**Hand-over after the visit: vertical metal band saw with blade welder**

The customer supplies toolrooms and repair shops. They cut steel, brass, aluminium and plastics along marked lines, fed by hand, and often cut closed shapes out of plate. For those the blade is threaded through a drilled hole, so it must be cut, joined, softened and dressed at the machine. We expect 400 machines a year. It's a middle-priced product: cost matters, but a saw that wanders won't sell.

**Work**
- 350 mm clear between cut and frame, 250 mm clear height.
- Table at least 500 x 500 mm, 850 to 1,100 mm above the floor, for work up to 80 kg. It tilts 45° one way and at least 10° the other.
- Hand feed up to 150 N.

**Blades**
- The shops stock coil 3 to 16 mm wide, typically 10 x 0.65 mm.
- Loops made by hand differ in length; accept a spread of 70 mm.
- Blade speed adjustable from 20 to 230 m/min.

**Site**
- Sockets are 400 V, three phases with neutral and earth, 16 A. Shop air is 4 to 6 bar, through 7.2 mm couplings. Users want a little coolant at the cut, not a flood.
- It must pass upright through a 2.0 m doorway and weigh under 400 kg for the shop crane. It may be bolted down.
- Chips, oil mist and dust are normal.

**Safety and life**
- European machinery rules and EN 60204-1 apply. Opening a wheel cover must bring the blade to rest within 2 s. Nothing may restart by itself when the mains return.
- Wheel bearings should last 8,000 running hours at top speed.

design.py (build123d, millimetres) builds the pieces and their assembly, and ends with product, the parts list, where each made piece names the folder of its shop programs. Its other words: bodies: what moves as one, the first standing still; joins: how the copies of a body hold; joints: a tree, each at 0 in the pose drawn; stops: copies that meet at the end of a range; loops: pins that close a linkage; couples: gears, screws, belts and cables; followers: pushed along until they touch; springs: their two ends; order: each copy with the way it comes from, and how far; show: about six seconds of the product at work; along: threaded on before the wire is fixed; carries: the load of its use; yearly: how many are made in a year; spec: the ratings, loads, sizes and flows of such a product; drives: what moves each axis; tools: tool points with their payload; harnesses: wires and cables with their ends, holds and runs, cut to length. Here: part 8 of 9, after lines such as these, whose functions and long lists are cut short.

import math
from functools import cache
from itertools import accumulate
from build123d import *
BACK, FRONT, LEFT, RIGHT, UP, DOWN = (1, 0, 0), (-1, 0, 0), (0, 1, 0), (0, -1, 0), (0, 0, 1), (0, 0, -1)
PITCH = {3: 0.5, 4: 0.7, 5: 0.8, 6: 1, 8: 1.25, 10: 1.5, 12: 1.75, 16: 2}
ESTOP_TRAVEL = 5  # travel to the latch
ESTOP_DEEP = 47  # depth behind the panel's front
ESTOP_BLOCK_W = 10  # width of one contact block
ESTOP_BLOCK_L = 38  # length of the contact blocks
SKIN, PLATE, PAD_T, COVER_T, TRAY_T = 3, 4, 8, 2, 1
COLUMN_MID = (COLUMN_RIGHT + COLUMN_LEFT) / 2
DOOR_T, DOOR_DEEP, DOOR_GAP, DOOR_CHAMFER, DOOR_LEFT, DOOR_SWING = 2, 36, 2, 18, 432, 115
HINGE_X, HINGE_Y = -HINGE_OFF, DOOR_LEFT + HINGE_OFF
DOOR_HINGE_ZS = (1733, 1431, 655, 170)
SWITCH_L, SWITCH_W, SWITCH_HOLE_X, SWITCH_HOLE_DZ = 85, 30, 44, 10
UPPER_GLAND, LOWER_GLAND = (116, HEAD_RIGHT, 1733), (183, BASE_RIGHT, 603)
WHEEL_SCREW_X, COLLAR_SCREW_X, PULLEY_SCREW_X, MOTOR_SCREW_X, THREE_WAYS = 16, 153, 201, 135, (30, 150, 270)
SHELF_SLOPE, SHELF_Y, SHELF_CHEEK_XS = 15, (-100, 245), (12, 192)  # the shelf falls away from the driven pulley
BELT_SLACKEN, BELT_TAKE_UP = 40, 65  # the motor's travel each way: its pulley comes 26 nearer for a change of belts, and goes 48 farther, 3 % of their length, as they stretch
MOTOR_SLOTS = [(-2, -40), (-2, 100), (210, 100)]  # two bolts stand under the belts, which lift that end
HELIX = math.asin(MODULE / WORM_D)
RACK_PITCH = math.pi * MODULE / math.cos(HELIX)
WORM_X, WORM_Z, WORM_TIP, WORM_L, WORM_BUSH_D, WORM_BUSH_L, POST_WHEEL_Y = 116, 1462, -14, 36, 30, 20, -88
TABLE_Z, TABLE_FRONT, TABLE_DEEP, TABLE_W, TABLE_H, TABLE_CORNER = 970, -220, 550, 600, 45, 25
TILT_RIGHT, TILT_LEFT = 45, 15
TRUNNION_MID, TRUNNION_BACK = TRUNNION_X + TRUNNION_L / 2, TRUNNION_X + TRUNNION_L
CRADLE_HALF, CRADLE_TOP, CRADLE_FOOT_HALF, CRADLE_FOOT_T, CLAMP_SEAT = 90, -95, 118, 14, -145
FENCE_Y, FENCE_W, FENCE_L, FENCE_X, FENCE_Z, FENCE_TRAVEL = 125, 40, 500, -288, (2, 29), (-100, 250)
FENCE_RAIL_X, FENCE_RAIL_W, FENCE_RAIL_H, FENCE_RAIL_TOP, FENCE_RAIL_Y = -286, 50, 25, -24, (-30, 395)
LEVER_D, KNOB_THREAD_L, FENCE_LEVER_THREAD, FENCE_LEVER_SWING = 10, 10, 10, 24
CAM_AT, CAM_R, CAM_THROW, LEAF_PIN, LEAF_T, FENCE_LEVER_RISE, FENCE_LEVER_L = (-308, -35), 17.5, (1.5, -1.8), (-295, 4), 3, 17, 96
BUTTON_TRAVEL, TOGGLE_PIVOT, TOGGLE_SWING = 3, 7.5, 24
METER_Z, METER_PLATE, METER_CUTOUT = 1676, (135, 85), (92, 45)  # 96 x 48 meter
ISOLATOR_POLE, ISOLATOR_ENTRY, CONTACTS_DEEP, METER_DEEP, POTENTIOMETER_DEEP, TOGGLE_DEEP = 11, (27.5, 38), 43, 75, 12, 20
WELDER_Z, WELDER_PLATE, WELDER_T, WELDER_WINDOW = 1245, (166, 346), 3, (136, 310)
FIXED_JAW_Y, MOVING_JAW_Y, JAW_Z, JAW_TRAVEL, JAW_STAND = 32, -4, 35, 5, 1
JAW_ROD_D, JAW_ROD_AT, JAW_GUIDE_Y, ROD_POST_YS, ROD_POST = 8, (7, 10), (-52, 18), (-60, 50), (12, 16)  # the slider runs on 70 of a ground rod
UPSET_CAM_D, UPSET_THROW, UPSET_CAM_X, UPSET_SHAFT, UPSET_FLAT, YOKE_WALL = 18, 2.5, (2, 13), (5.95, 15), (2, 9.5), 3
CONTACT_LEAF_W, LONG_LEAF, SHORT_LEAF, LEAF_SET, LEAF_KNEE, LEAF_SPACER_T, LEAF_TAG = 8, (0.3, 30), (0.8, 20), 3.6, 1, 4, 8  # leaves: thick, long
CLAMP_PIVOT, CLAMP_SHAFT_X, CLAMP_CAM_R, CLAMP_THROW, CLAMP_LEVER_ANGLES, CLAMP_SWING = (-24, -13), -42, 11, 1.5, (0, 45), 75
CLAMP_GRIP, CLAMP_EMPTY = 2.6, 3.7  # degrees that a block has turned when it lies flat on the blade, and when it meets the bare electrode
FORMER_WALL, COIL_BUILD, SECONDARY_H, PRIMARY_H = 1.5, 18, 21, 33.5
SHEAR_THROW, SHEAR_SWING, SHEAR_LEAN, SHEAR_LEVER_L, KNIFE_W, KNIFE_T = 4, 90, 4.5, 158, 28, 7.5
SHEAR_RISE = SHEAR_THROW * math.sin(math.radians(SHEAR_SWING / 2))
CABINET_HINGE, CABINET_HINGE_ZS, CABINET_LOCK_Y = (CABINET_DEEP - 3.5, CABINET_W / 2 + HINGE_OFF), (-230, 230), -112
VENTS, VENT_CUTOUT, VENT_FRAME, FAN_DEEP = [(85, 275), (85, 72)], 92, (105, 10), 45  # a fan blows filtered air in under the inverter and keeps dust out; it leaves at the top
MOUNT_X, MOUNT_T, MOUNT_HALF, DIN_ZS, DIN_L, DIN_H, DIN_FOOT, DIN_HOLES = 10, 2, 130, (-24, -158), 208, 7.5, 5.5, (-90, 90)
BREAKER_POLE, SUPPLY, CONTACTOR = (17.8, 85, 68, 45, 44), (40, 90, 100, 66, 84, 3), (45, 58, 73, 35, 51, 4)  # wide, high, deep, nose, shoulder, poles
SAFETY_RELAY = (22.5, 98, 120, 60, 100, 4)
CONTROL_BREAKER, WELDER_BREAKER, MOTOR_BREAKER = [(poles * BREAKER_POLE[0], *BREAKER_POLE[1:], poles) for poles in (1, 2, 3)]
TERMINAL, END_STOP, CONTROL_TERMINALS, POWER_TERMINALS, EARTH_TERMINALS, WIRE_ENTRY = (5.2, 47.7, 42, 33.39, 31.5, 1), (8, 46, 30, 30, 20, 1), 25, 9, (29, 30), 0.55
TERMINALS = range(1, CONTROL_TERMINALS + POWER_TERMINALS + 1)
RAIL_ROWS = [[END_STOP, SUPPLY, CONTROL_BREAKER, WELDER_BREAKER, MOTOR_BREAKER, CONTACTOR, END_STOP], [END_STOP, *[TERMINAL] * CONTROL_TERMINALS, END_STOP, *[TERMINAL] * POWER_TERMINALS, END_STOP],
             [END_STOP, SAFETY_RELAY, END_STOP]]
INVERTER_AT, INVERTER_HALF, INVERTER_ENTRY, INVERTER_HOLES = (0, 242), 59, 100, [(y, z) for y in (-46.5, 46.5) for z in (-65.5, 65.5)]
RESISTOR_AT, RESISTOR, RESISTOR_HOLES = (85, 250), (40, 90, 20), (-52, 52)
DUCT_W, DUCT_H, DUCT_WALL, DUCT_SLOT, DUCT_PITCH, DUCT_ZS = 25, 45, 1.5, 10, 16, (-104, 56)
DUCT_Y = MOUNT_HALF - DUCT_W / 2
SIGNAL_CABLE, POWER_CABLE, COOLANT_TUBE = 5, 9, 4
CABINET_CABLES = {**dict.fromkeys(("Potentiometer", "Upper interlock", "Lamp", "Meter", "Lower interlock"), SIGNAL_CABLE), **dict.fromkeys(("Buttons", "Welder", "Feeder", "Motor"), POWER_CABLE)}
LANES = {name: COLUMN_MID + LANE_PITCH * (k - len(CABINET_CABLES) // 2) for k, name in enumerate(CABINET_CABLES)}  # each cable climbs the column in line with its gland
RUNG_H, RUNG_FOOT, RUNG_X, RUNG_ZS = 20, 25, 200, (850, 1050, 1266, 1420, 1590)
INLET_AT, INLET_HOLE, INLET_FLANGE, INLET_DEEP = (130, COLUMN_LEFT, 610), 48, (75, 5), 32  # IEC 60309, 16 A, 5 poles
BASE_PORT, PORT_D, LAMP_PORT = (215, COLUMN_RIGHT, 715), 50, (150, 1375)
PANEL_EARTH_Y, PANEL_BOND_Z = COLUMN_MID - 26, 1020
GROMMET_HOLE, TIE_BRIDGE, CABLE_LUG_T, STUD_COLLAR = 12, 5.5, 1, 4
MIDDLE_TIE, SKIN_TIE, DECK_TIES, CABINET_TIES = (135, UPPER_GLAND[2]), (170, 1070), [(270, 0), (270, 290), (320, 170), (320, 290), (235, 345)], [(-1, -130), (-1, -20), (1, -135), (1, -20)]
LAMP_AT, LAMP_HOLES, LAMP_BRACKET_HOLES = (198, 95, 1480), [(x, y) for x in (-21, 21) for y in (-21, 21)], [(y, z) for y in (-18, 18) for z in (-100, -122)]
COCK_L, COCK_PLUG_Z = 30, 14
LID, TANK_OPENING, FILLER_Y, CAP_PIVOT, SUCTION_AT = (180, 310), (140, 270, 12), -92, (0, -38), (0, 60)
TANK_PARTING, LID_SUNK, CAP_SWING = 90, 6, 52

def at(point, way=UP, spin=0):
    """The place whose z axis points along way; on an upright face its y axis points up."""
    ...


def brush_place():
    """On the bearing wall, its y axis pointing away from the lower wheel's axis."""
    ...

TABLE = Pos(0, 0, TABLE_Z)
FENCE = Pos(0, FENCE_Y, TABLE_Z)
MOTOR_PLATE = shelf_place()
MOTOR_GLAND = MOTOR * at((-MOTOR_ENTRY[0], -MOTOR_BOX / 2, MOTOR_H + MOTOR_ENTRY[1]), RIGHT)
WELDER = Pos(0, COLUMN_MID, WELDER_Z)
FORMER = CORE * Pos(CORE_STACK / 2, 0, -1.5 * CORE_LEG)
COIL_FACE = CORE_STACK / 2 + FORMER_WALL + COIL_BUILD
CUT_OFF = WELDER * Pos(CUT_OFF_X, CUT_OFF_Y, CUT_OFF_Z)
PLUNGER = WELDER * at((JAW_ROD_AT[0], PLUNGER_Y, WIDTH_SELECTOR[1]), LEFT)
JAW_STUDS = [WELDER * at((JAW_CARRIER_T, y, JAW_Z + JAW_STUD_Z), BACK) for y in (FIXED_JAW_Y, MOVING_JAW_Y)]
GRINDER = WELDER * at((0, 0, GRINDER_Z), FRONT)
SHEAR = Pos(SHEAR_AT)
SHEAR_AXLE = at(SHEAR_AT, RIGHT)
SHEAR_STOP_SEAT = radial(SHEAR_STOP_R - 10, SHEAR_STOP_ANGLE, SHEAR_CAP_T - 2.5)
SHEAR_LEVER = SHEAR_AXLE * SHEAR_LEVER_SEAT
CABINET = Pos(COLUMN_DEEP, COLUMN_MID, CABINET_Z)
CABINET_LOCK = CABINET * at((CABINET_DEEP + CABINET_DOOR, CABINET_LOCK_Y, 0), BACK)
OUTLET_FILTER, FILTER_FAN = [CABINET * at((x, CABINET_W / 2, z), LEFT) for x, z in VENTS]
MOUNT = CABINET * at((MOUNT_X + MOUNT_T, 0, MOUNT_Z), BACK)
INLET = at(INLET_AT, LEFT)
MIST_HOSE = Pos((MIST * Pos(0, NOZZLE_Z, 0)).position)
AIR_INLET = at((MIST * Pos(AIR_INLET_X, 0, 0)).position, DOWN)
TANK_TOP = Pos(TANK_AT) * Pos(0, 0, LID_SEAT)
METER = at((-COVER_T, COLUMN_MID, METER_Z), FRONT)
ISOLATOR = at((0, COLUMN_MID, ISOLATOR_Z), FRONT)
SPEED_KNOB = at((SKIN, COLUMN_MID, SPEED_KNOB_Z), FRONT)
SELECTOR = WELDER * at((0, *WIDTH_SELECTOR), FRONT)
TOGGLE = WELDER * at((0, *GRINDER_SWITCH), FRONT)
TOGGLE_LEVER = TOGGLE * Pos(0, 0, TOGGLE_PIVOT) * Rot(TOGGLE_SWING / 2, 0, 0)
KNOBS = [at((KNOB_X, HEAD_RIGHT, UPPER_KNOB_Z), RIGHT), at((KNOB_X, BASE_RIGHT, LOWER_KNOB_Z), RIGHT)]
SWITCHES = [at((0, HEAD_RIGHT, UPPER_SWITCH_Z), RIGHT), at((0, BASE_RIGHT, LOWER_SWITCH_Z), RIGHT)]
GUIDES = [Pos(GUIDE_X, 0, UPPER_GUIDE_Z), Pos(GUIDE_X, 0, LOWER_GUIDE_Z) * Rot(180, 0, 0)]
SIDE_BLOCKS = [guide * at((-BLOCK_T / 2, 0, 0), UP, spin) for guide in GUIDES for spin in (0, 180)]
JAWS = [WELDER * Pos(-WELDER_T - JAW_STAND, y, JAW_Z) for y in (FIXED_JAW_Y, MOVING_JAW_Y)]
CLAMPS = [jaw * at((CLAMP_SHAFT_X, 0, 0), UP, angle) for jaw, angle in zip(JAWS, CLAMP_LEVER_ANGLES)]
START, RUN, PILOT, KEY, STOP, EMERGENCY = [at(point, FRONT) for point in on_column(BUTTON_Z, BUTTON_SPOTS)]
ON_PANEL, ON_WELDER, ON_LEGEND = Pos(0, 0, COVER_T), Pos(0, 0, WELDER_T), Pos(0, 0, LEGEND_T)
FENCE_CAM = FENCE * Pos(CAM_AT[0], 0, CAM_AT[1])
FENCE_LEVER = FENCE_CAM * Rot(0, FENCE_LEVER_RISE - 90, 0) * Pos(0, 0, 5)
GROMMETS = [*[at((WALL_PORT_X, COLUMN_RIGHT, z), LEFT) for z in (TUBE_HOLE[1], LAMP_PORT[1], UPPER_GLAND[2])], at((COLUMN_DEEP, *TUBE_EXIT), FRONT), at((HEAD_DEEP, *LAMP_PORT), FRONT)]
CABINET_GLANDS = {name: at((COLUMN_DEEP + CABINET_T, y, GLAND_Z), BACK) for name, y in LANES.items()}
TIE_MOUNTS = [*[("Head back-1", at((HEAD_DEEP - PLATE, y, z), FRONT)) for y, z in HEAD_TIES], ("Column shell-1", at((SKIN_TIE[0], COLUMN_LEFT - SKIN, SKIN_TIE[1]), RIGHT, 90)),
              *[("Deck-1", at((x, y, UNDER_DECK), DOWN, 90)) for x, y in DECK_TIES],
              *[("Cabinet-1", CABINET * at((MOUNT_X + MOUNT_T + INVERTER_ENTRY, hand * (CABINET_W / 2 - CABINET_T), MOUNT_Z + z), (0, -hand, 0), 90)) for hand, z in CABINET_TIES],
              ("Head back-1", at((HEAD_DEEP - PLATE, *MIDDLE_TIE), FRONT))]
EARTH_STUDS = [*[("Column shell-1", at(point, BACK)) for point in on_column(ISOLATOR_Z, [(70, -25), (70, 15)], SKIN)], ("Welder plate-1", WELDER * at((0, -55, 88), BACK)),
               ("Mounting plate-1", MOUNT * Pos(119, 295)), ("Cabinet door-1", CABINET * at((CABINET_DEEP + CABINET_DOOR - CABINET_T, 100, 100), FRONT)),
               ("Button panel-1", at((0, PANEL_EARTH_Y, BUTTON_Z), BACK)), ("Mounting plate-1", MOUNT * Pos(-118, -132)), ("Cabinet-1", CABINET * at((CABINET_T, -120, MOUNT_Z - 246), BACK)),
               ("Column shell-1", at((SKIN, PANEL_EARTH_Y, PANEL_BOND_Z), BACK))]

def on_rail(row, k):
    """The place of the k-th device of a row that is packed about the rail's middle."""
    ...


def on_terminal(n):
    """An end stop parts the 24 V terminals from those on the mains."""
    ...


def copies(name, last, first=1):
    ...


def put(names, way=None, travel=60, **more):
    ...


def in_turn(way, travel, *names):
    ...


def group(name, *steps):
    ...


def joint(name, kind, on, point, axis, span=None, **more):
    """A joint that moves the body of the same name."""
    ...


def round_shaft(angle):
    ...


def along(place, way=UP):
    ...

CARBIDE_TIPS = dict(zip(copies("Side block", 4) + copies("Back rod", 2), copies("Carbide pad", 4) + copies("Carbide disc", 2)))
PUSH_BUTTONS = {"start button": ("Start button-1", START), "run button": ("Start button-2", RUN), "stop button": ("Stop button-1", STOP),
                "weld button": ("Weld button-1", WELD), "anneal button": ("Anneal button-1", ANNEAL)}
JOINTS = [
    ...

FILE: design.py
    joint("clamp bolt", "slide", "frame", TABLE * Pos(TRUNNION_MID, 0, CLAMP_SEAT), UP, (0, PITCH[16] / 4), after={"table clamp": 90}),
    joint("table clamp", "screw", "clamp bolt", TABLE * Pos(TRUNNION_MID, 0, CLAMP_SEAT), DOWN, (0, 90), pitch=PITCH[16]),  # the quarter turn that frees the table; it can be screwed right off
    joint("table", "hinge", "frame", (TRUNNION_MID, 0, TABLE_Z), BACK, (-TILT_LEFT, TILT_RIGHT), after={"table clamp": 90}, holds_by=["Clamp bolt-1", "Trunnion-1"]),
    joint("fence", "slide", "table", FENCE * Pos(FENCE_RAIL_X + FENCE_RAIL_W / 2, 0, FENCE_RAIL_TOP), LEFT, FENCE_TRAVEL, after={"fence lever": FENCE_LEVER_SWING},
          holds_by=["Pressure leaf-1", "Fence rail-1"], lifts_off=True, comes_out=True),
    joint("fence lever", "hinge", "fence", FENCE_CAM, LEFT, (0, FENCE_LEVER_SWING), holds_by=["Fence cam-1", "Pressure leaf-1"]),  # the leaf touches at 0; pressed on down, the cam has 0.8 more to squeeze with
    joint("fence leaf", "hinge", "fence", FENCE * Pos(LEAF_PIN[0], 0, LEAF_PIN[1]), LEFT, (0, 1.25), after={"fence lever": FENCE_LEVER_SWING}),
    joint("upper door knob", "hinge", "frame", KNOBS[0], RIGHT, holds_by=["Knob wave washer-1", "Door knob-1"]),
    joint("lower door knob", "hinge", "frame", KNOBS[1], RIGHT, holds_by=["Knob wave washer-2", "Door knob-2"]),
    joint("upper door", "hinge", "frame", (HINGE_X, HINGE_Y, DOOR_HINGE_ZS[1]), DOWN, (0, DOOR_SWING), after={"upper door knob": 180}),  # once open, both wheel doors lift off their pins
    joint("lower door", "hinge", "frame", (HINGE_X, HINGE_Y, DOOR_HINGE_ZS[3]), DOWN, (0, DOOR_SWING), after={"lower door knob": 180}),
    joint("cabinet door", "hinge", "frame", CABINET * Pos(CABINET_HINGE), UP, (0, 180), after={"cabinet lock": 90}, lifts_off=True),
    joint("cabinet lock", "hinge", "cabinet door", CABINET_LOCK, BACK, (0, 90), holds_by=["Lock body-1", "Lock cam-1"]),
    joint("shear lever", "hinge", "frame", SHEAR, RIGHT, (0, SHEAR_SWING), holds_by=["Shear wave washer-1", "Shear body-1"]),
    joint("shear knife", "slide", "frame", SHEAR, DOWN, (0, 2 * SHEAR_RISE)),
    joint("moving jaw", "slide", "frame", WELDER * Pos(JAW_ROD_AT[0], sum(JAW_GUIDE_Y) / 2, JAW_ROD_AT[1]), LEFT, (0, JAW_TRAVEL)),
    joint("upset plunger", "slide", "moving jaw", PLUNGER, LEFT, (0, 2 * UPSET_THROW)),
    joint("left clamp lever", "hinge", "frame", CLAMPS[0], DOWN, (-63, CLAMP_SWING)),
    joint("right clamp lever", "hinge", "moving jaw", CLAMPS[1], UP, (-71, CLAMP_SWING)),
    joint("left clamp", "hinge", "frame", JAWS[0] * Pos(CLAMP_PIVOT[0], 0, CLAMP_PIVOT[1]), LEFT, (-0.3, CLAMP_EMPTY)),
    joint("right clamp", "hinge", "moving jaw", JAWS[1] * Pos(CLAMP_PIVOT[0], 0, CLAMP_PIVOT[1]), LEFT, (-0.3, CLAMP_EMPTY)),
    joint("cut-off", "hinge", "frame", CUT_OFF * Pos(0, 0, -2 * LEAF_KNEE), BACK, (0, 9), flexes="Long leaf-1"),
    joint("grinder", "hinge", "frame", GRINDER, FRONT),
    joint("isolator", "hinge", "frame", ISOLATOR, BACK, (0, 90), holds_by=["Isolator body-1", "Isolator knob-1"]),
    joint("speed knob", "hinge", "frame", SPEED_KNOB, BACK, (-150, 150), holds_by=["Speed potentiometer-1", "Speed knob-1"]),
    joint("width knob", "hinge", "frame", SELECTOR, BACK, holds_by=["Upset disc spring-1", "Upset eccentric-1"]),
    joint("emergency stop", "slide", "frame", EMERGENCY, BACK, (0, ESTOP_TRAVEL)),
    *[joint(name, "slide", "frame", place, BACK, (0, BUTTON_TRAVEL)) for name, (_, place) in PUSH_BUTTONS.items()],
    joint("key", "hinge", "frame", KEY, BACK, (0, 90), holds_by=["Key switch bezel-1", "Selector key-1"]),
    joint("grinder switch", "hinge", "frame", TOGGLE * Pos(0, 0, TOGGLE_PIVOT), LEFT, (0, TOGGLE_SWING), holds_by=["Toggle switch-1", "Toggle lever-1"]),
    joint("mist needle", "screw", "frame", MIST_HOSE, BACK, (0, 1080), pitch=0.5, comes_out=True),
    joint("air cock", "hinge", "frame", AIR_INLET * Pos(0, 0, COCK_PLUG_Z), FRONT, (0, 90), holds_by=["Air cock-1", "Air cock lever-1"]),
    joint("filler cap", "hinge", "frame", TANK_TOP * Pos(*CAP_PIVOT, COVER_T), UP, (-CAP_SWING, CAP_SWING), holds_by=["Filler cap wave washer-1", "Filler cap-1"]),
]


def tipped(holder, way):
    return group(f"tipped {holder}", put(holder), put(CARBIDE_TIPS[holder], way))


def guide_steps(k):
    """One blade guide, slid into its bar from the front."""
    return [group(f"guide {k}", put(f"Guide head-{k}"), put(f"Head rod-{k}", BACK), put(f"Guide head pin-{k}", along(GUIDES[k - 1]), 25)),
            put(f"@guide {k}", FRONT, 140), tipped(f"Back rod-{k}", FRONT), put(f"@tipped Back rod-{k}", FRONT, 140), put(copies("Rod clamp screw", 2 * k, 2 * k - 1), LEFT, 15)]


def jaw_steps(k, carrier, *shims):
    return [group(f"jaw {k}", put(f"Clamp support-{k}"), put(f"Clamping block-{k}", UP), put(f"Block pin-{k}", LEFT), put(f"Electrode-{k}", UP),
                  put(copies("Support screw", 2 * k, 2 * k - 1), DOWN), put(f"Clamp eccentric-{k}", UP), put(f"Clamp hub-{k}", DOWN),
                  *in_turn(along(CLAMPS[k - 1], FRONT), 20, f"Clamp lever-{k}", f"Clamp knob-{k}")),
            put(carrier, BACK, 20), *in_turn(FRONT, 60, *shims, f"@jaw {k}"),
            *in_turn(BACK, 45, f"Electrode screw-{k}", f"Electrode stud-{k}", *copies("Electrode nut", 2 * k, 2 * k - 1))]


def door_steps(k, door, *more):
    """A wheel door is hung on its pins while it stands open, then swung shut."""
    pair = lambda name: copies(name, 2 * k, 2 * k - 1)
    return [group(door, put(f"{door}-1"), put(copies(f"{door} cap", 2), BACK), put(pair("Hinge socket half"), LEFT), put(f"Catch screw-{k}", RIGHT), put(f"Catch nut-{k}", LEFT, 15),
                  put(f"Switch tongue-{k}", RIGHT), put(pair("Tongue screw"), RIGHT), *more),
            put(f"@{door}", turn={"at": [HINGE_X, HINGE_Y, 0], "axis": list(DOWN), "angle": 90}, path=[[0, 0, 17], [-200, 0, 0]]),
            *in_turn(RIGHT, 40, f"Door knob-{k}", f"Knob wave washer-{k}", f"Knob screw-{k}")]


def terminal_copy(n):
    earths = sum(n >= earth for earth in EARTH_TERMINALS)
    return f"Earth terminal-{earths}" if n in EARTH_TERMINALS else f"Rail terminal-{n - earths}"


def bearing(place, k):
    return [f"{place} bearing {part}-{k}" for part in ("outer ring", "balls", "inner ring")]


def thrust_bearing(k):
    return [f"Thrust bearing housing washer-{k}", f"Thrust bearing balls-{k}", f"Thrust bearing shaft washer-{k}"]


ORDER = [
    # The weldment
    put("Base floor-1"), *in_turn(UP, 60, copies("Shelf cheek", 2), "Motor shelf-1", "Column wall-1"), put("Bearing wall-1", RIGHT, 600),
    group("column shell", put("Column shell-1"), put("Shear pad-1", RIGHT), put([*copies("Earth stud", 2), "Earth stud-9"], BACK)), put("@column shell", (-1, 1, 0)),
    group("base side", put("Base side-1"), put("Knob nut-2", LEFT)), group("head side", put("Head side-1"), put("Knob nut-1", LEFT)),
    put("@base side", (-1, -1, 0)), put("Base sill-1", FRONT), put("Base back-1", BACK), put(copies("Foot gusset", 4), DOWN), put(copies("Foot tab", 4), DOWN),
    put("Deck-1", UP, 1100), put("Deck lip-1", FRONT), put(["Column rib-1", *copies("Cable rung", len(RUNG_ZS))], BACK, 140),
    put("Column back-1", UP, 1100), put("Column cap-1", UP), put("Blade channel-1", FRONT, 100),
    put("Head back-1", RIGHT), put(["Upper rail-1", "Lower rail-1"], FRONT, 170), put("Head floor-1", RIGHT, 520), put("Lifting pad-1", UP), put("Head roof-1", UP), put("@head side", RIGHT),
    put(copies("Hinge pin half", 4), FRONT), *in_turn(UP, 30, copies("Levelling screw", 4), copies("Levelling nut", 4)),
    put("Side grommet-1", RIGHT, 20), put(copies("Wall grommet", 3), path=[[0, -30, 0], [0, 0, 14], [-150, 0, 0]]), put(copies("Wall grommet", 5, 4), BACK, 20),
    put("Port grommet-1", path=[[0, -30, 0], [0, 0, -80], [300, 0, 0]]),
    put([*copies("Tie mount", 7), "Tie mount-18"], path=[[-40, 0, 0], [0, 0, 25], [-130, 0, 0]]),

    # Cradle and lower wheel
    put("Cradle-1", UP), put(copies("Cradle set screw", 4), UP, 20), *in_turn(UP, 40, copies("Cradle bolt washer", 4), copies("Cradle bolt", 4)),
    *[put(copies(name, 4), path=[[0, 0, -90], [0, 50, 0], [340, 0, 0]]) for name in ("Cradle washer", "Cradle nut")],
    group("lower shaft", put("Lower shaft-1"), put(bearing("Lower", 2), BACK, 100)),
    group("bearing unit", put("Bearing flange-1"), put("Bore circlip-1", FRONT), put("Bore circlip-2", BACK), put("@lower shaft", BACK, 160), put(bearing("Lower", 1), FRONT, 100),
          put(copies("Adjusting sleeve", 4), BACK), put("Shaft collar-1", BACK, 80),
          *[put(f"Collar set screw-{k}", round_shaft(angle), 12) for k, angle in enumerate(THREE_WAYS, 1)], put(copies("Key", 2), UP, 10)),
    put("@bearing unit", BACK, 460), put(copies("Flange bolt", 4), BACK),
    put("Driven pulley-1", path=[[90, 0, 0], [0, 0, -60], [260, 0, 0]]), put("Pulley screw-1", LEFT, 25), put("Pulley screw-2", UP, 25), put("Shaft circlip-1", BACK, 15),
    group("lower wheel", put("Lower wheel-1"), put("Tyre-1", FRONT)), put("@lower wheel", FRONT, 100), put("Shaft circlip-2", FRONT, 15),
    *[put(f"Wheel set screw-{k}", round_shaft(angle), 25) for k, angle in enumerate(THREE_WAYS, 1)],

    # Motor and belts
    group("motor", put("Motor plate-1"), put(copies("Motor screw", 4), along(MOTOR_PLATE, DOWN)), put(["Motor housing-1", "Motor cowl-1", "Motor shaft-1"], along(MOTOR_PLATE)),
          *[put(copies(name, last, last - 1), path=[list(along(MOTOR_PLATE, leg)) for leg in ((0, 0, 12.3), (0, aside, 0))]) for last, aside in ((2, -50), (4, 50)) for name in ("Motor washer", "Motor nut")],
          put("Motor gland-1", along(MOTOR_GLAND)), put("Motor pulley-1", FRONT), *[put(f"Motor pulley set screw-{k}", round_shaft(SHELF_SLOPE + angle), 20) for k, angle in enumerate((0, 90), 1)]),
    put("@motor", path=[[0, BELT_SLACKEN, 50], [360, 0, 0]]),
    *[put(f"Motor plate {part}-{k}", path=[list(along(MOTOR_PLATE, (0, 0, 28))), list(along(MOTOR_PLATE, (0, math.copysign(66, y), 0))), [360, 0, 40]])
      for k, (_, y) in enumerate(MOTOR_SLOTS, 1) for part in ("washer", "bolt")],
    put(copies("V belt", 2), in_place="wound"),  # endless: they are laid over the pulleys while the motor stands nearer
    group("jack bar", put("Jack bar-1"), *in_turn(along(MOTOR_PLATE, LEFT), 150, copies("Jack lock nut", 2), copies("Jack screw", 2))), put("@jack bar", BACK, 320), put(copies("Jack bar screw", 2), along(MOTOR_PLATE), 30),
    group("pickup", put("Pickup bracket-1"), put("Speed pickup-1", BACK), put("Pickup nut-1", FRONT), put("Pickup nut-2", BACK)),
    put("@pickup", path=[[60, 0, 0], [0, 0, -90], [260, 0, 0]]), put(copies("Pickup bracket screw", 2), path=[[0, 0, -90], [280, 0, 0]]),

    # Tensioner and upper wheel
    group("tension screw", put("Tension screw-1"), *in_turn(DOWN, 170, thrust_bearing(1), "Screw seat-1", thrust_bearing(2), "Thrust collar-1"), put("Collar pin-1", FRONT, 30)),
    group("slide", put("Tension slide-1"), put("Upper axle-1", FRONT), put("Axle pin-1", UP, 90)),
    group("tensioner", put("Slide frame-1"), *in_turn(FRONT, 50, "@slide", copies("Keeper strip", 2), copies("Keeper lock washer", 4), copies("Keeper bolt", 4)),
          put("@tension screw", DOWN, 170), *in_turn(DOWN, 30, copies("Seat washer", 2), copies("Seat screw", 2))),
    put("@tensioner", path=[[0, 0, 80], [-160, 0, 0]]), put(copies("Slide frame screw", 4), FRONT),
    group("tracking screw", put("Tracking screw-1"), put("Tracking lock nut-1", FRONT)), put("@tracking screw", BACK),
    put("Tension handwheel-1", DOWN, 30), put("Handwheel set screw-1", RIGHT, 15),
    group("upper wheel", put("Upper wheel-1"), put("Tyre-2", FRONT), put("Hub circlip-1", FRONT), put("Hub circlip-2", BACK),
          put(bearing("Upper", 2), BACK), put("Bearing spacer-1", FRONT), put(bearing("Upper", 1), FRONT)),

    # Guide post
    group("post housing", put("Post housing-1"), put("Grease nipple-1", LEFT)), *in_turn(FRONT, 150, "@post housing", copies("Housing screw", 2)),
    group("post", put("Guide post-1"), put("Post stop screw-1", LEFT)), *in_turn(FRONT, 150, "@post", "Pressure plate-1", copies("Pressure plate screw", 2)),
    *in_turn(BACK, 80, copies("Housing jack screw", 4), copies("Jack lock nut", 6, 3), "Lock screw washer-1", "Lock screw-1", "Lock knob-1"), put("Lock knob pin-1", DOWN, 30),
    group("gear bracket", put("Gear bracket-1"), *in_turn(BACK, 50, "Post gear-1", "Gear stud-1")),
    put("@gear bracket", path=[[-45, 0, -45 * math.tan(HELIX)], [0, 20, 0], [-110, 0, 0]]), *in_turn(FRONT, 100, copies("Gear bracket washer", 2), copies("Gear bracket screw", 2)),
    put("Worm-1", RIGHT, 70, lead=RACK_PITCH, at=[WORM_X, 0, WORM_Z]), put("Worm bush-1", RIGHT, 70), put("Bush set screw-1", path=[[-20, 0, 0], [0, 20, 0], [-90, 0, 0]]),
    put("Worm collar-1", RIGHT), put("Worm collar set screw-1", UP, 10), put("Post handwheel-1", RIGHT), put("Handwheel set screw-2", UP, 15), put("Crank handle-1", RIGHT),
    *in_turn(FRONT, 90, "@upper wheel", "Axle lock washer-1", "Axle nut-1"),

    # Guides, table, blade and fence
    *in_turn(FRONT, 130, "Guide carrier-1", "Lower blade guard-1", copies("Carrier screw", 2)), *guide_steps(1), *guide_steps(2),
    group("table", put("Trunnion-1"), put("Clamp bolt-1", UP, 90), *in_turn(BACK, 20, "Tilt scale-1", copies("Scale screw", 2)), put("Table-1", UP), put(copies("Trunnion screw", 4), DOWN)),
    put("@table", path=[[0, 0, 90], [0, -450, 0]]), *in_turn(DOWN, 25, "Clamp washer-1", "Clamp nut-1"), *in_turn(BACK, 20, "Tilt pointer-1", "Pointer screw-1"),
    *[tipped(holder, along(place, RIGHT)) for holder, place in zip(copies("Side block", 4), SIDE_BLOCKS)],
    *in_turn(FRONT, 60, *copies("@tipped Side block", 4), copies("Side block washer", 4), copies("Side block screw", 4)),
    group("left guard", put("Left blade guard-1"), *in_turn(LEFT, 20, "Guard shutter-1", copies("Shutter screw", 2)), put(copies("Shutter nut", 2), RIGHT)),
    put("@left guard", path=[[0, 0, 6], [-140, 0, 0]]), *in_turn(LEFT, 20, copies("Guard pin", 2), copies("Guard washer", 4, 3), copies("Guard screw", 4, 3)),
    put("Blade-1", in_place="threaded"),  # the endless loop goes in from the front, through the slits in table, deck and channel
    *in_turn(DOWN, 40, "Table tie bar-1", copies("Tie bar screw", 2)),
    put("Right blade guard-1", FRONT, 140), *in_turn(RIGHT, 20, copies("Guard washer", 2), copies("Guard screw", 2)),
    group("brush", put("Brush bracket-1"), put("Wheel brush-1", FRONT), put(copies("Brush screw", 2), along(brush_place(), LEFT), 15)),
    *in_turn(FRONT, 100, "@brush", copies("Brush bracket screw", 2)), put("Chip tray-1", path=[[0, 0, 70], [-100, 0, 0]]),
    group("fence rail", put("Fence rail-1"), put(copies("Rail lug", 2), DOWN), put("Rail plug-1", RIGHT), put("Rail plug-2", LEFT)),
    *in_turn(FRONT, 80, "@fence rail", copies("Rail bolt", 2)),
    group("fence", put("Fence carriage-1"), put("Pressure leaf-1", DOWN, 70), put("Leaf pin-1", LEFT), put("Fence cam-1", FRONT), put("Cam pin-1", LEFT),
          *in_turn(along(FENCE_LEVER), 40, "Fence lever-1", "Lever knob-1"), *in_turn(UP, 40, "Fence bar-1", copies("Fence washer", 4), copies("Fence screw", 4))),
    put("@fence", UP, 40),

    # Controls
    put("Tie mount-8", path=[[-100, -140, 0], [0, 0, WELDER_Z - SKIN_TIE[1]], [-100, 0, 0]]), put(copies("Tie mount", 13, 9), path=[[0, 0, -100], [260, 0, 0]]),
    put(copies("Earth nut", 2), path=[[30, 0, 0], [0, 0, -200], [460, 0, 0]]),
    put("Isolator body-1", path=[[30, 0, 0], [0, 0, -200], [460, 0, 0]]), *in_turn(FRONT, 40, ["Isolator plate-1", "Isolator knob-1"], copies("Isolator screw", 4)),
    put("Speed potentiometer-1", path=[[20, 0, 0], [0, 0, -200], [-60, 0, 0]]), *in_turn(FRONT, 30, "Speed dial-1", "Panel nut-1", "Speed knob-1", "Rating plate-1"),
    group("meter", put("Meter plate-1"), put("Speed meter-1", FRONT, 90), put("Meter clip-1", BACK, 90)),
    put("Earth nut-9", path=[[20, 0, 0], [0, 0, WELDER_Z - PANEL_BOND_Z], [-100, 0, 0]]),
    group("buttons", put("Button panel-1"), *in_turn(BACK, 20, "Earth stud-6", "Earth nut-6"),
          *in_turn(FRONT, 30, "Emergency stop disc-1", [*copies("Button bezel", 3), *copies("Start button", 2), "Stop button-1"], ["Pilot lamp bezel-1", "Pilot lamp lens-1"],
                   ["Key switch bezel-1", "Selector key-1"], ["Emergency stop body-1", "Emergency stop head-1"]),
          *in_turn(BACK, 50, "Emergency stop nut-1", [*copies("Button contacts", 3), "Pilot lamp holder-1", "Key switch contacts-1", "Emergency stop contacts-1"])),

    # Welder and shear
    group("coils", put("Coil former-1"), put(["Primary coil-1", "Secondary coil-1"], in_place="wound"), put("Primary wrap-1", in_place="wound"), put("Thermal cutout-1", BACK)),
    group("transformer", put("Core E-1"), *in_turn(UP, 70, "@coils", "Core I-1")),
    group("relay", put("Relay plate-1"), *in_turn(FRONT, 40, "Weld relay-1", copies("Relay screw", 2))),
    group("plunger", put("Upset plunger-1"), put("Upset spring-1", LEFT)),
    group("slider", put("Jaw slider-1"), *in_turn(RIGHT, 70, "Pusher nut-1", "Pusher screw-1"), put("Pusher cap-1", LEFT), put("@plunger", path=[[0, -8, 0], [30, 0, 0]])),
    group("long leaf", put("Long leaf-1"), put("Contact tip-1", RIGHT)), group("short leaf", put("Short leaf-1"), put("Contact tip-2", LEFT)),
    group("cut-off", put("Jaw insulator-1"), *in_turn(RIGHT, 30, "@long leaf", "Leaf spacer-1", "@short leaf", "Leaf spacer-2", copies("Leaf screw", 2))),
    group("welder", put("Welder plate-1"), *in_turn(BACK, 20, copies("Rod post", 3), "Earth stud-3", "Earth nut-3"), put(["Button legend-1", "Jaw legend-1", "Width dial-1", "Switch legend-1"], FRONT),
          put([*copies("Button bezel", 5, 4), "Weld button-1", "Anneal button-1"], FRONT), put([*copies("Button contacts", 5, 4), "Panel bush-1"], BACK),
          put(["Toggle switch-1", "Toggle lever-1"], path=[[11, 0, 0], list(Vector(along(TOGGLE_LEVER)) * -25)]), put("Panel nut-3", path=[[-7, 0, 0], list(Vector(along(TOGGLE_LEVER)) * 25)]),
          *in_turn(BACK, 40, "Upset disc spring-1", "Upset eccentric-1"), *in_turn(FRONT, 40, "Panel nut-2", "Width knob-1"), put("Width knob set screw-1", DOWN, 15),
          *jaw_steps(1, "@cut-off", "Jaw shim-1"), *jaw_steps(2, "@slider"), *in_turn(LEFT, 130, "Jaw rod-1", "Jaw guide pin-1"), *in_turn(BACK, 20, copies("Jaw rod set screw", 3), "Jaw earth screw-1"),
          put(["Grinder motor-1", "Grinder shaft-1"], BACK, 70),
          *in_turn(FRONT, 70, copies("Grinder motor screw", 4), "Wheel washer-1", "Grinding wheel-1", "Wheel washer-2", "Grinding wheel nut-1", "Grinder guard-1", copies("Grinder guard screw", 2)),
          *in_turn(BACK, 70, copies("Core pillar", 4), "@transformer", "@relay", copies("Core screw", 4))),
    group("shear axle", put("Shear eccentric-1"), put("Shear stop pin-1", along(SHEAR_AXLE * SHEAR_STOP_SEAT), 20)),
    group("shear", put("Shear body-1"), put("Lower knife-1", RIGHT), put(copies("Knife screw", 2), LEFT), *in_turn(RIGHT, 30, "Upper knife-1", "Shear cap-1"),
          put(copies("Shear cap screw", 2), LEFT), put("@shear axle", RIGHT), put("Shear wave washer-1", LEFT), put("Shear clip-1", UP, 30),
          *in_turn(along(SHEAR_LEVER), 30, "Shear lever-1", "Lever knob-2"), put("Shear bracket-1", RIGHT), put(copies("Shear body screw", 2), LEFT)),
    *in_turn(LEFT, 60, "@shear", copies("Shear bracket screw", 2)),

    # Cabinet
    group("cabinet", put("Cabinet-1"), put(copies("Plate standoff", 4), FRONT), put("Cabinet end-1", DOWN), put("Cabinet end-2", UP), put(copies("Cabinet hinge pin half", 2), LEFT),
          *[put(name, path=[[20, 0, 0], [0, 0, 30], [160, 0, 0]]) for name in ("Earth stud-8", "Earth nut-8")],
          put(copies("Tie mount", 15, 14), path=[[0, 30, 0], [90, 0, 0]]), put(copies("Tie mount", 17, 16), path=[[0, -30, 0], [90, 0, 0]])),
    group("switchgear", put("Mounting plate-1"), put(copies("Inverter nut", 4), FRONT),
          *in_turn(BACK, 30, ["Earth stud-4", "Earth stud-7"], [*copies("DIN rail", 2), "Short DIN rail-1"], copies("DIN rail screw", 6), "Inverter-1", copies("Inverter screw", 4), "Braking resistor-1", copies("Resistor screw", 2)),
          *in_turn(RIGHT, 70, "Rail end stop-7", "Safety relay-1", "Rail end stop-6"),
          *in_turn(LEFT, 220, "Rail end stop-1", "Control supply-1", "Control breaker-1", "Welder breaker-1", "Motor breaker-1", "Contactor-1", "Rail end stop-2",
                   "Rail end stop-3", *map(terminal_copy, TERMINALS[:CONTROL_TERMINALS]), "Rail end stop-4", *map(terminal_copy, TERMINALS[CONTROL_TERMINALS:]), "Rail end stop-5"),
          *in_turn(BACK, 60, ["Earth nut-4", "Earth nut-7"], copies("Level duct", 2), copies("Upright duct", 2), copies("Duct screw", 8), copies("Level duct cover", 2), copies("Upright duct cover", 2))),
    *in_turn(BACK, 200, "@cabinet", copies("Cabinet washer", 4), copies("Cabinet screw", 4), "@switchgear", copies("Cabinet washer", 8, 5), copies("Mounting plate screw", 4),
             [*copies("Signal gland", 5), *copies("Power gland", 4)]),
    *in_turn(LEFT, 60, "Outlet filter-1", "Filter fan-1", "Mains inlet-1", copies("Inlet screw", 4)),

    # Lamp, mist unit, tank and door switches
    *in_turn(BACK, 60, "Lamp bracket-1", copies("Lamp bracket screw", 4)), put(["Lamp arm-1", "Lamp head-1", "Lamp glass-1"], UP, 30), put(copies("Lamp screw", 4), UP, 15),
    group("mist unit", put(["Mist valve-1", "Mist needle-1"]), put(["Mist hose-1", "Mist nozzle-1", "Mist capillary-1"], FRONT), *in_turn(DOWN, 40, ["Air cock-1", "Air cock lever-1"], "Air plug-1")),
    *in_turn(RIGHT, 40, "Valve block-1", copies("Valve block screw", 2), "@mist unit", copies("Mist valve screw", 2)),
    group("tank lid", put("Tank lid-1"), *in_turn(UP, 160, "Filler cap-1", "Filler cap wave washer-1", "Filler cap screw-1", "Suction pipe-1"),
          *in_turn(DOWN, 160, ["Filler cap nut-1", "Suction pipe nut-1"], "Strainer-1")),
    group("tank", put("Tank-1"), *in_turn(UP, 160, copies("Tank insert", 8), "@tank lid", copies("Lid screw", 8))),
    *in_turn(UP, 30, "Tank shelf-1", copies("Shelf screw", 2)), put("@tank", path=[[0, 0, 45], [260, 0, 0]]),
    *in_turn(RIGHT, 40, copies("Door switch", 2), copies("Door switch screw", 4), copies("Frame gland", 2)), put(copies("Switch gland", 2), BACK, 20),
    put("Gland nut-1", path=[[0, 25, 0], [-140, 0, 0]]), put("Gland nut-2", path=[[0, 70, 0], [310, 0, 0]]),

    # The column is wired through its three front windows, which are closed last
    *in_turn(FRONT, 90, "@meter", copies("Meter plate screw", 4), "@buttons", copies("Button panel screw", 4)),
    put("@welder", FRONT, 180), put(copies("Welder plate screw", 6), FRONT),

    # Covers and doors
    *in_turn(BACK, 30, "Back cover-1", copies("Back cover washer", 10), copies("Back cover screw", 10), "Access cover-1", copies("Access cover screw", 4)),
    group("cabinet door", put("Cabinet door-1"), put(copies("Cabinet door cap", 2), FRONT), put(copies("Cabinet hinge socket half", 2), LEFT), *in_turn(FRONT, 40, "Earth stud-5", "Earth nut-5"),
          put("Lock body-1", BACK), *in_turn(FRONT, 40, "Lock body nut-1", "Lock cam-1")),
    put("Door seal-1", BACK), put("@cabinet door", path=[[0, 0, 17], [0, 10, 0], [60, 0, 0]]),
    *door_steps(1, "Upper door", *in_turn(FRONT, 20, "Name plate-1", copies("Name plate screw", 4))),
    *door_steps(2, "Lower door", put(["Left cover angle-1", "Right cover angle-1"], FRONT, 100), *in_turn(FRONT, 60, copies("Angle washer", 4), copies("Angle screw", 4)),
                put(copies("Angle nut", 4), BACK), *in_turn(UP, 30, "Blade cover-1", copies("Blade cover screw", 2))),
]


def spot(place, *offset):
    return list((place * Pos(*offset)).position)


def ties(d, *numbers):
    places = {n: TIE_MOUNTS[n - 1][1] for n in numbers}
    return {f"tie {n}": {"tie": f"Tie mount-{n}", "at": spot(place, 0, 0, TIE_BRIDGE + d / 2), "along": list(along(place, BACK))} for n, place in places.items()}


def rungs(d, lane, *numbers):
    return {f"rung {n}": {"tie": f"Cable rung-{n}", "at": [RUNG_X - d / 2, lane, RUNG_ZS[n - 1]], "along": list(UP)} for n in numbers}


def ladder(*numbers):
    """A run from rung to rung."""
    return [f"rung {numbers[0]}", *[step for a, b in zip(numbers, numbers[1:]) for step in (abs(RUNG_ZS[b - 1] - RUNG_ZS[a - 1]) + 1, f"rung {b}")]]


def led(start, points, end):
    """A run along points, whose length is that of the way; bends are cut short."""
    return [start, round(sum(map(math.dist, points, points[1:])) - 3 * (len(points) - 2)), *points[1:-1], end]


def gripped(gland, place):
    return {"by": gland, "at": spot(place, 0, 0, 14), "along": list(along(place))}


def breakout(point, way):
    return {"at": list(point), "along": list(way)}


def stripped(point, way):
    return {"by": "strip", **breakout(point, way)}


def wire_end(copy, by, point, way, **more):
    return {"on": copy, "by": by, "at": list(point), "out": list(way), **more}


def behind(copy, by, place, deep, pitch):
    """The terminals on the back of a device in the column's front."""
    return wire_end(copy, by, spot(place, 0, 0, -deep), BACK, row=list(UP), pitch=pitch)


def earth_ring(k, way):
    place = EARTH_STUDS[k - 1][1]
    return wire_end(f"Earth stud-{k}", "ring M6", spot(place, 0, 0, STUD_COLLAR), way, row=list(along(place)))


def clamps(copy, place, device, way):
    wide, high, _, _, shoulder, poles = device
    return wire_end(copy, "ferrule", spot(place, 0, way[2] * high / 2, DIN_FOOT + WIRE_ENTRY * shoulder), way, row=list(LEFT), pitch=wide / poles)


def terminals(numbers, way):
    return {f"X{n}": clamps(terminal_copy(n), on_terminal(n), TERMINAL, way) for n in numbers}


def relay_clamps(way, deep):
    """One of the safety relay's four rows of terminals."""
    wide, high, *_, poles = SAFETY_RELAY
    return wire_end("Safety relay-1", "ferrule", spot(on_rail(2, 1), 0, way[2] * high / 2, deep), way, row=list(LEFT), pitch=wide / poles)


def device_clamps(name, device, way):
    return clamps(f"{name}-1", on_rail(0, RAIL_ROWS[0].index(device)), device, way)


def inverter_clamps(y, deep, pitch):
    return wire_end("Inverter-1", "ferrule", spot(MOUNT * Pos(INVERTER_AT), y, -INVERTER_HALF, deep), DOWN, row=list(LEFT), pitch=pitch)


def cable(kind, d, start, end, cores):
    """cores are (net, colour, amps), on pins 1, 2 and so on."""
    count = next(stock for stock in (2, 3, 4, 5, 6, 7, 12) if stock >= len(cores))
    return {"kind": f"{count}x{kind} cable", "d": d, "from": start, "to": end, "cores": [[net, str(pin), str(pin), colour, amps] for pin, (net, colour, amps) in enumerate(cores, 1)]}


def tails(strip, size, cores, pins):
    """The cores of a stripped cable go on to pins."""
    return [[net, f"{strip}.{k}", pin, f"{size} mm2 {colour}", amps] for k, ((net, colour, amps), pin) in enumerate(zip(cores, pins), 1)]


def links(wire, amps, *chains):
    """Each chain is a net and the pins that it joins in turn."""
    return [[net, a, b, wire, amps] for net, *pins in chains for a, b in zip(pins, pins[1:])]


def up_the_column(name, *rung_numbers):
    """The holds of a cable on the rungs and in its gland."""
    d = CABINET_CABLES[name]
    k = [other for other, size in CABINET_CABLES.items() if size == d].index(name) + 1
    return {**rungs(d, LANES[name], *rung_numbers), "gland": gripped(f"{'Signal' if d == SIGNAL_CABLE else 'Power'} gland-{k}", CABINET_GLANDS[name])}


def to_terminals(name, size, cores, first, ends, holds, way, runs=(), wires=(), after="Power gland-1"):
    """A cable comes along way to its gland, and its cores go to the terminals from first on."""
    rail = terminals(range(first, first + len(cores)), DOWN)
    strip = spot(CABINET_GLANDS[name], 0, 0, 32)
    fan = [["strip", round(1.1 * math.dist(strip, end["at"])) + (34 if net == "PE" else 12), key] for (net, *_), (key, end) in zip(cores, rail.items())]
    return {"name": name, "after": after, "ends": {**ends, "strip": stripped(strip, BACK), **rail}, "holds": holds, "runs": [[*way, "gland", 18, "strip"], *fan, *runs],
            "cables": [cable(size, CABINET_CABLES[name], "strip", way[0], cores)], "wires": [*tails("strip", size, cores, [f"{key}.1" for key in rail]), *wires]}


def interlock(k, name, nets, first, holds, way):
    switch = {"switch": wire_end(f"Door switch-{k}", "lead", spot(SWITCHES[k - 1], SWITCH_L - 10, 0, SWITCH_W / 2), BACK)}
    glands = {"switch gland": gripped(f"Switch gland-{k}", SWITCHES[k - 1] * at((SWITCH_L, 0, SWITCH_W / 2), BACK)),
              "frame gland": gripped(f"Frame gland-{k}", at((UPPER_GLAND, LOWER_GLAND)[k - 1], RIGHT))}
    cores = [(net, colour, 0.25) for net, colour in zip(nets, ("brown", "white", "blue", "black"))]
    return to_terminals(name, 0.34, cores, first, switch, {**glands, **holds}, ["switch", 24, "switch gland", *way], after="Gland nut-2")

def loom(name, hand, deep, ends, wires):
    """Panel wires lie in the lower duct, the upright one on the side hand, and the upper one; each leaves by the slot nearest to its clamp."""
    taps, sides, detours = {}, {}, {}
    for key, end in ends.items():
        y, z, x = (MOUNT.inverse() * Pos(end["at"])).position
        level = int(z > DIN_ZS[0])
        sides[key] = math.copysign(1, z - DUCT_ZS[level])
        if end["out"][2] == sides[key]:  # a clamp that faces away from the duct is reached round its device
            y += 2 * DUCT_PITCH
            detours[key] = [spot(MOUNT, y, z, x), spot(MOUNT, y - DUCT_PITCH, z + 30, x)]
        taps.setdefault((level, DUCT_PITCH * round(y / DUCT_PITCH)), []).append(key)
    order = sorted(taps, key=lambda tap: (tap[0], hand * tap[1] * (1 - 2 * tap[0])))
    points = [spot(MOUNT, y, DUCT_ZS[level], deep) for level, y in order]
    forks = [k for k, tap in enumerate(order) if 0 < k < len(order) - 1 or len(taps[tap]) > 1]
    holds, runs = {f"slot {k}": breakout(points[k], LEFT) for k in forks}, []
    for k, (level, y) in enumerate(order):
        fork = min(forks, key=lambda other: abs(other - k))
        for key in taps[level, y]:
            mouth = spot(MOUNT, y, DUCT_ZS[level] + sides[key] * (DUCT_W / 2 + 3), deep)
            runs.append(led(f"slot {fork}", [*[points[fork]] * (fork != k), points[k], mouth, *detours.get(key, []), ends[key]["at"]], key))
        if k in forks[1:]:
            corners = [spot(MOUNT, hand * DUCT_Y, z, deep) for z in DUCT_ZS] * (level != order[k - 1][0])
            runs.append({"via": led(f"slot {k - 1}", [points[k - 1], *corners, points[k]], f"slot {k}"), "in": f"Upright duct-{1 + (hand > 0)}" if corners else f"Level duct-{level + 1}"})
    return {"name": name, "after": "Duct screw-1", "ends": ends, "holds": holds, "runs": runs, "wires": wires}


def secondary_lead(k, y):
    ends = {"stud": wire_end(f"Electrode stud-{k}", "ring M8", spot(JAW_STUDS[k - 1], 0, 0, 4), DOWN, row=list(BACK)),
            "coil": wire_end("Secondary coil-1", "weld", spot(FORMER, -COIL_FACE, y, FORMER_WALL + 7.5), FRONT)}
    wire = [f"JAW{k}", "coil.1", "stud.1", "25 mm2 flex black", 70]  # 940 A for one second in three minutes heat it as 70 A do
    return {"name": f"Secondary lead {k}", "after": "Core screw-1", "ends": ends, "runs": [["stud", 46, "coil"]], "wires": [wire]}


MAINS_CORES = [("PE", "green-yellow", 0), ("N", "blue", 1), ("L1", "brown", 10), ("L2", "black", 10), ("L3", "grey", 5)]
SUPPLY_CORES = [(net if net == "PE" else f"MAINS_{net}", colour, amps) for net, colour, amps in MAINS_CORES]
ISOLATOR_PINS = ["earth.1", *[f"isolator.{pole}" for pole in (1, 2, 3, 4)]]
WELDER_CORES = [("+24V", "red", 0.07), ("0V", "white", 0.07), ("WELD1", "brown", 6), ("WELD2", "black", 6.5), ("N", "blue", 0.5), ("PE", "green-yellow", 0)]
WELDER_PLUG = Pos(135, LANES["Welder"], 1125)
BUTTON_CORES = [(net, colour, 0.25) for net, colour in zip(("GUARD2", "GUARD3", "STOP2", "STOP3", "SAFE", "ENABLE", "COIL", "0V", "PERMIT", "HOLD", "RUN"),
                                                           ("white", "brown", "green", "yellow", "grey", "pink", "red", "blue", "black", "violet", "orange"))]
EMERGENCY_ENDS = [behind("Emergency stop contacts-1", "ferrule", EMERGENCY * ON_PANEL * ON_LEGEND * Pos(hand * ESTOP_BLOCK_W / 2, 0), ESTOP_DEEP, ESTOP_BLOCK_L - 10) for hand in (-1, 1)]
BUTTON_ENDS = {**{key: behind(copy, "ferrule", place, CONTACTS_DEEP, 24) for key, copy, place in (
    ("start", "Button contacts-1", START), ("run", "Button contacts-2", RUN), ("stop", "Button contacts-3", STOP), ("pilot", "Pilot lamp holder-1", PILOT), ("key", "Key switch contacts-1", KEY))},
    "emergency 1": EMERGENCY_ENDS[0], "emergency 2": EMERGENCY_ENDS[1]}
ISOLATOR_IN, ISOLATOR_OUT = [wire_end("Isolator body-1", "ferrule", spot(ISOLATOR, 0, way[2] * ISOLATOR_ENTRY[0], -SKIN - ISOLATOR_ENTRY[1]), way, row=list(LEFT), pitch=ISOLATOR_POLE) for way in (DOWN, UP)]

HARNESSES = [
    {"name": "Mains", "after": "Inlet screw-1",
     "ends": {"inlet": wire_end("Mains inlet-1", "ferrule", spot(INLET, 0, 0, -INLET_DEEP), RIGHT, row=list(BACK), pitch=8), "isolator": ISOLATOR_IN, "earth": earth_ring(1, DOWN)},
     "holds": {"fork": breakout(spot(INLET, 55, 15, -95), FRONT)},
     "runs": [{"via": ["inlet", 92, "fork"], "cover": "sleeve"}, {"via": ["fork", 125, "isolator"], "cover": "sleeve"}, ["fork", 125, "earth"]],
     "wires": tails("inlet", 1.5, SUPPLY_CORES, ISOLATOR_PINS)},
    to_terminals("Feeder", 1.5, MAINS_CORES, 30, {"foot": stripped((130, LANES["Feeder"], 790), FRONT), "isolator": ISOLATOR_OUT, "earth": earth_ring(2, UP)}, up_the_column("Feeder", 1, 2),
                 ["foot", 102, *ladder(1, 2), 150], [{"via": ["foot", 140, "isolator"], "cover": "sleeve"}, ["foot", 175, "earth"]], tails("foot", 1.5, MAINS_CORES, ISOLATOR_PINS)),
    loom("Panel power", 1, 30,
         {**terminals(TERMINALS[CONTROL_TERMINALS:], UP), "supply": device_clamps("Control supply", SUPPLY, DOWN), "inverter": inverter_clamps(32, 62, 7.5),
          **{f"{key} {side}": device_clamps(name, device, way) for side, way in (("top", UP), ("foot", DOWN)) for key, name, device in (
              ("Q1", "Motor breaker", MOTOR_BREAKER), ("Q2", "Welder breaker", WELDER_BREAKER), ("Q3", "Control breaker", CONTROL_BREAKER), ("K1", "Contactor", CONTACTOR))}},
         [*links("1.5 mm2 black", 10, *[(f"L{k}", f"X{31 + k}.1", f"K1 foot.{k}") for k in (1, 2)]),
          *links("1.5 mm2 black", 4, ("L3", "K1 foot.3", "X34.1", "Q3 top.1"), *[chain for k in (1, 2, 3) for chain in ((f"ON{k}", f"K1 top.{k}", f"Q1 top.{k}"), (f"DRIVE{k}", f"Q1 foot.{k}", f"inverter.{k}"))]),
          *links("1.5 mm2 black", 6.5, *[chain for k in (1, 2) for chain in ((f"ON{k}", f"K1 top.{k}", f"Q2 top.{k}"), (f"WELD{k}", f"Q2 foot.{k}", f"X{25 + k}.1"))]),
          *links("0.75 mm2 black", 0.5, ("AUX", "Q3 foot.1", "supply.1")), *links("1.5 mm2 blue", 1, ("N", "X31.1", "X28.1", "supply.2")),
          *links("1.5 mm2 green-yellow", 0, ("PE", "X30.1", "inverter.4"), ("PE", "X29.1", "supply.3"))]),
    loom("Panel control", -1, 14,
         {**terminals(TERMINALS[:CONTROL_TERMINALS], UP), "supply": device_clamps("Control supply", SUPPLY, UP), "inverter": inverter_clamps(-32, 62, 5),
          "coil": wire_end("Contactor-1", "ferrule", spot(on_rail(0, -2), 0, CONTACTOR[1] / 2, 12), UP, row=list(LEFT), pitch=7),
          "channels": relay_clamps(DOWN, 60), "feed": relay_clamps(DOWN, 35), "at once": relay_clamps(UP, 60), "delayed": relay_clamps(UP, 35),
          "fan": wire_end("Filter fan-1", "lead", spot(FILTER_FAN, 38, 0.1 - VENT_CUTOUT / 2, 3 - FAN_DEEP), DOWN, row=list(BACK))},
         links("0.5 mm2 blue", 1.1, ("+24V", "fan.1", "at once.1", "feed.1", "supply.1", "X5.1", "X7.1", "X24.1"), ("0V", "fan.2", "coil.2", "feed.2", "supply.2", "X6.1", "X8.1", "X20.1", "X25.1"),
               ("GUARD0", "channels.1", "X1.1"), ("GUARD1", "X2.1", "X9.1"), ("GUARD2", "X10.1", "X13.1"), ("GUARD3", "X14.1", "channels.2", "coil.5"), ("FEEDBACK", "coil.6", "feed.3"),
               ("STOP0", "channels.3", "X3.1"), ("STOP1", "X4.1", "X11.1"), ("STOP2", "X12.1", "X15.1"), ("STOP3", "X16.1", "channels.4"),
               ("SAFE", "at once.2", "X17.1"), ("ENABLE", "X18.1", "coil.3"), ("COIL", "coil.4", "X19.1", "coil.1"),
               ("COM", "inverter.1", "at once.3"), ("PERMIT", "at once.4", "X21.1"), ("HOLD", "X22.1", "inverter.2"), ("RUN", "X23.1", "inverter.3"),
               ("STO+", "delayed.1", "inverter.4", "delayed.3"), ("STO1", "delayed.2", "inverter.5"), ("STO2", "delayed.4", "inverter.6"))),
    {"name": "Braking resistor", "after": "Duct screw-1",
     "ends": {"resistor": wire_end("Braking resistor-1", "lead", spot(MOUNT * Pos(RESISTOR_AT), -13, -RESISTOR[1] / 2, RESISTOR[2] / 2), DOWN, row=list(LEFT)), "inverter": inverter_clamps(0, 81, 7.5)},
     "runs": [["resistor", 175, spot(MOUNT, 68, 165, 50), spot(MOUNT, 35, 155, 81), "inverter"]],
     "wires": links("1 mm2 silicone white", 2, ("DC+", "resistor.1", "inverter.1"), ("BRAKE", "resistor.2", "inverter.2"))},
    {"name": "Motor", "after": "Power gland-1",
     "ends": {"motor": wire_end("Motor housing-1", "lead", spot(MOTOR_GLAND, 0, 0, -10), along(MOTOR_GLAND)), "inverter": inverter_clamps(32, INVERTER_ENTRY, 7.5)},
     "holds": {"motor gland": gripped("Motor gland-1", MOTOR_GLAND), **ties(POWER_CABLE, 11, 12, 16, 17), **up_the_column("Motor", 1, 2)},
     "runs": [["motor", 24, "motor gland", 560, [285, 140, 430], [315, 90, 680], "tie 11", 121, "tie 12", 535, spot(Pos(BASE_PORT), 11, 0, 0), [205, 620, 725], *ladder(1, 2), 150, "gland",
               165, "tie 16", 116, "tie 17", 245, spot(MOUNT, 75, 80, INVERTER_ENTRY), "inverter"]],
     "cables": [cable("1.5 screened", POWER_CABLE, "inverter", "motor", [("U", "brown", 3.5), ("V", "black", 3.5), ("W", "grey", 3.5), ("PE", "green-yellow", 0)])]},
    {"name": "Potentiometer", "after": "Power gland-1",  # soldered on the bench; the cable goes in with the potentiometer
     "ends": {"knob": behind("Speed potentiometer-1", "solder", SPEED_KNOB, POTENTIOMETER_DEEP, 5), "inverter": inverter_clamps(-32, INVERTER_ENTRY, 5)},
     "holds": {**ties(SIGNAL_CABLE, 14, 15), **up_the_column("Potentiometer", 3, 4)},
     "runs": [["knob", 265, *ladder(4, 3), 160, "gland", 170, "tie 14", 111, "tie 15", 260, spot(MOUNT, -55, 60, INVERTER_ENTRY), "inverter"]],
     "cables": [cable("0.25 screened", SIGNAL_CABLE, "inverter", "knob", [("+10V", "brown", 0.01), ("SPEED", "green", 0.01), ("AGND", "white", 0.01)])]},
    interlock(1, "Upper interlock", ("GUARD0", "GUARD1", "STOP0", "STOP1"), 1, {**ties(SIGNAL_CABLE, 1, 18, 2), **up_the_column("Upper interlock", 3, 4, 5)},
              [170, [140, -96, 1664], [168, -106, 1693], [140, -122, 1728], "frame gland", 110, "tie 1", 131, "tie 18", 173, "tie 2", 320, spot(GROMMETS[2], 0, 0, 0), *ladder(5, 4, 3), 160]),
    interlock(2, "Lower interlock", ("GUARD1", "GUARD2", "STOP1", "STOP2"), 9, {**ties(SIGNAL_CABLE, 9, 10), **up_the_column("Lower interlock", 1, 2)},
              [195, [170, -146, 538], [208, -160, 572], [192, -172, 600], "frame gland", 250, [220, -70, 660], "tie 9", 295, "tie 10", 415, list(BASE_PORT), [203, 540, 730],
               *ladder(1, 2), 145]),
    to_terminals("Lamp", 0.5, [("+24V", "brown", 0.25), ("0V", "blue", 0.25)], 5, {"lamp": wire_end("Lamp arm-1", "lead", LAMP_AT, DOWN)}, {**ties(SIGNAL_CABLE, 6, 7), **up_the_column("Lamp", 3)},
                 ["lamp", 280, [200, 135, 1395], spot(GROMMETS[4], 0, 0, 0), [132, 175, LAMP_PORT[1]], "tie 6", 111, "tie 7", 275, spot(GROMMETS[1], 0, 0, 0), [190, 515, 1360], "rung 3", 160], after="Lamp screw-1"),
    to_terminals("Meter", 0.5, [("+24V", "brown", 0.13), ("0V", "blue", 0.13)], 7, {"meter": behind("Speed meter-1", "ferrule", METER * Pos(24, 0), METER_DEEP, 5)}, up_the_column("Meter", 3, 4, 5),
                 ["meter", 300, [170, COLUMN_MID - 30, METER_Z + 65], *ladder(5, 4, 3), 160]),
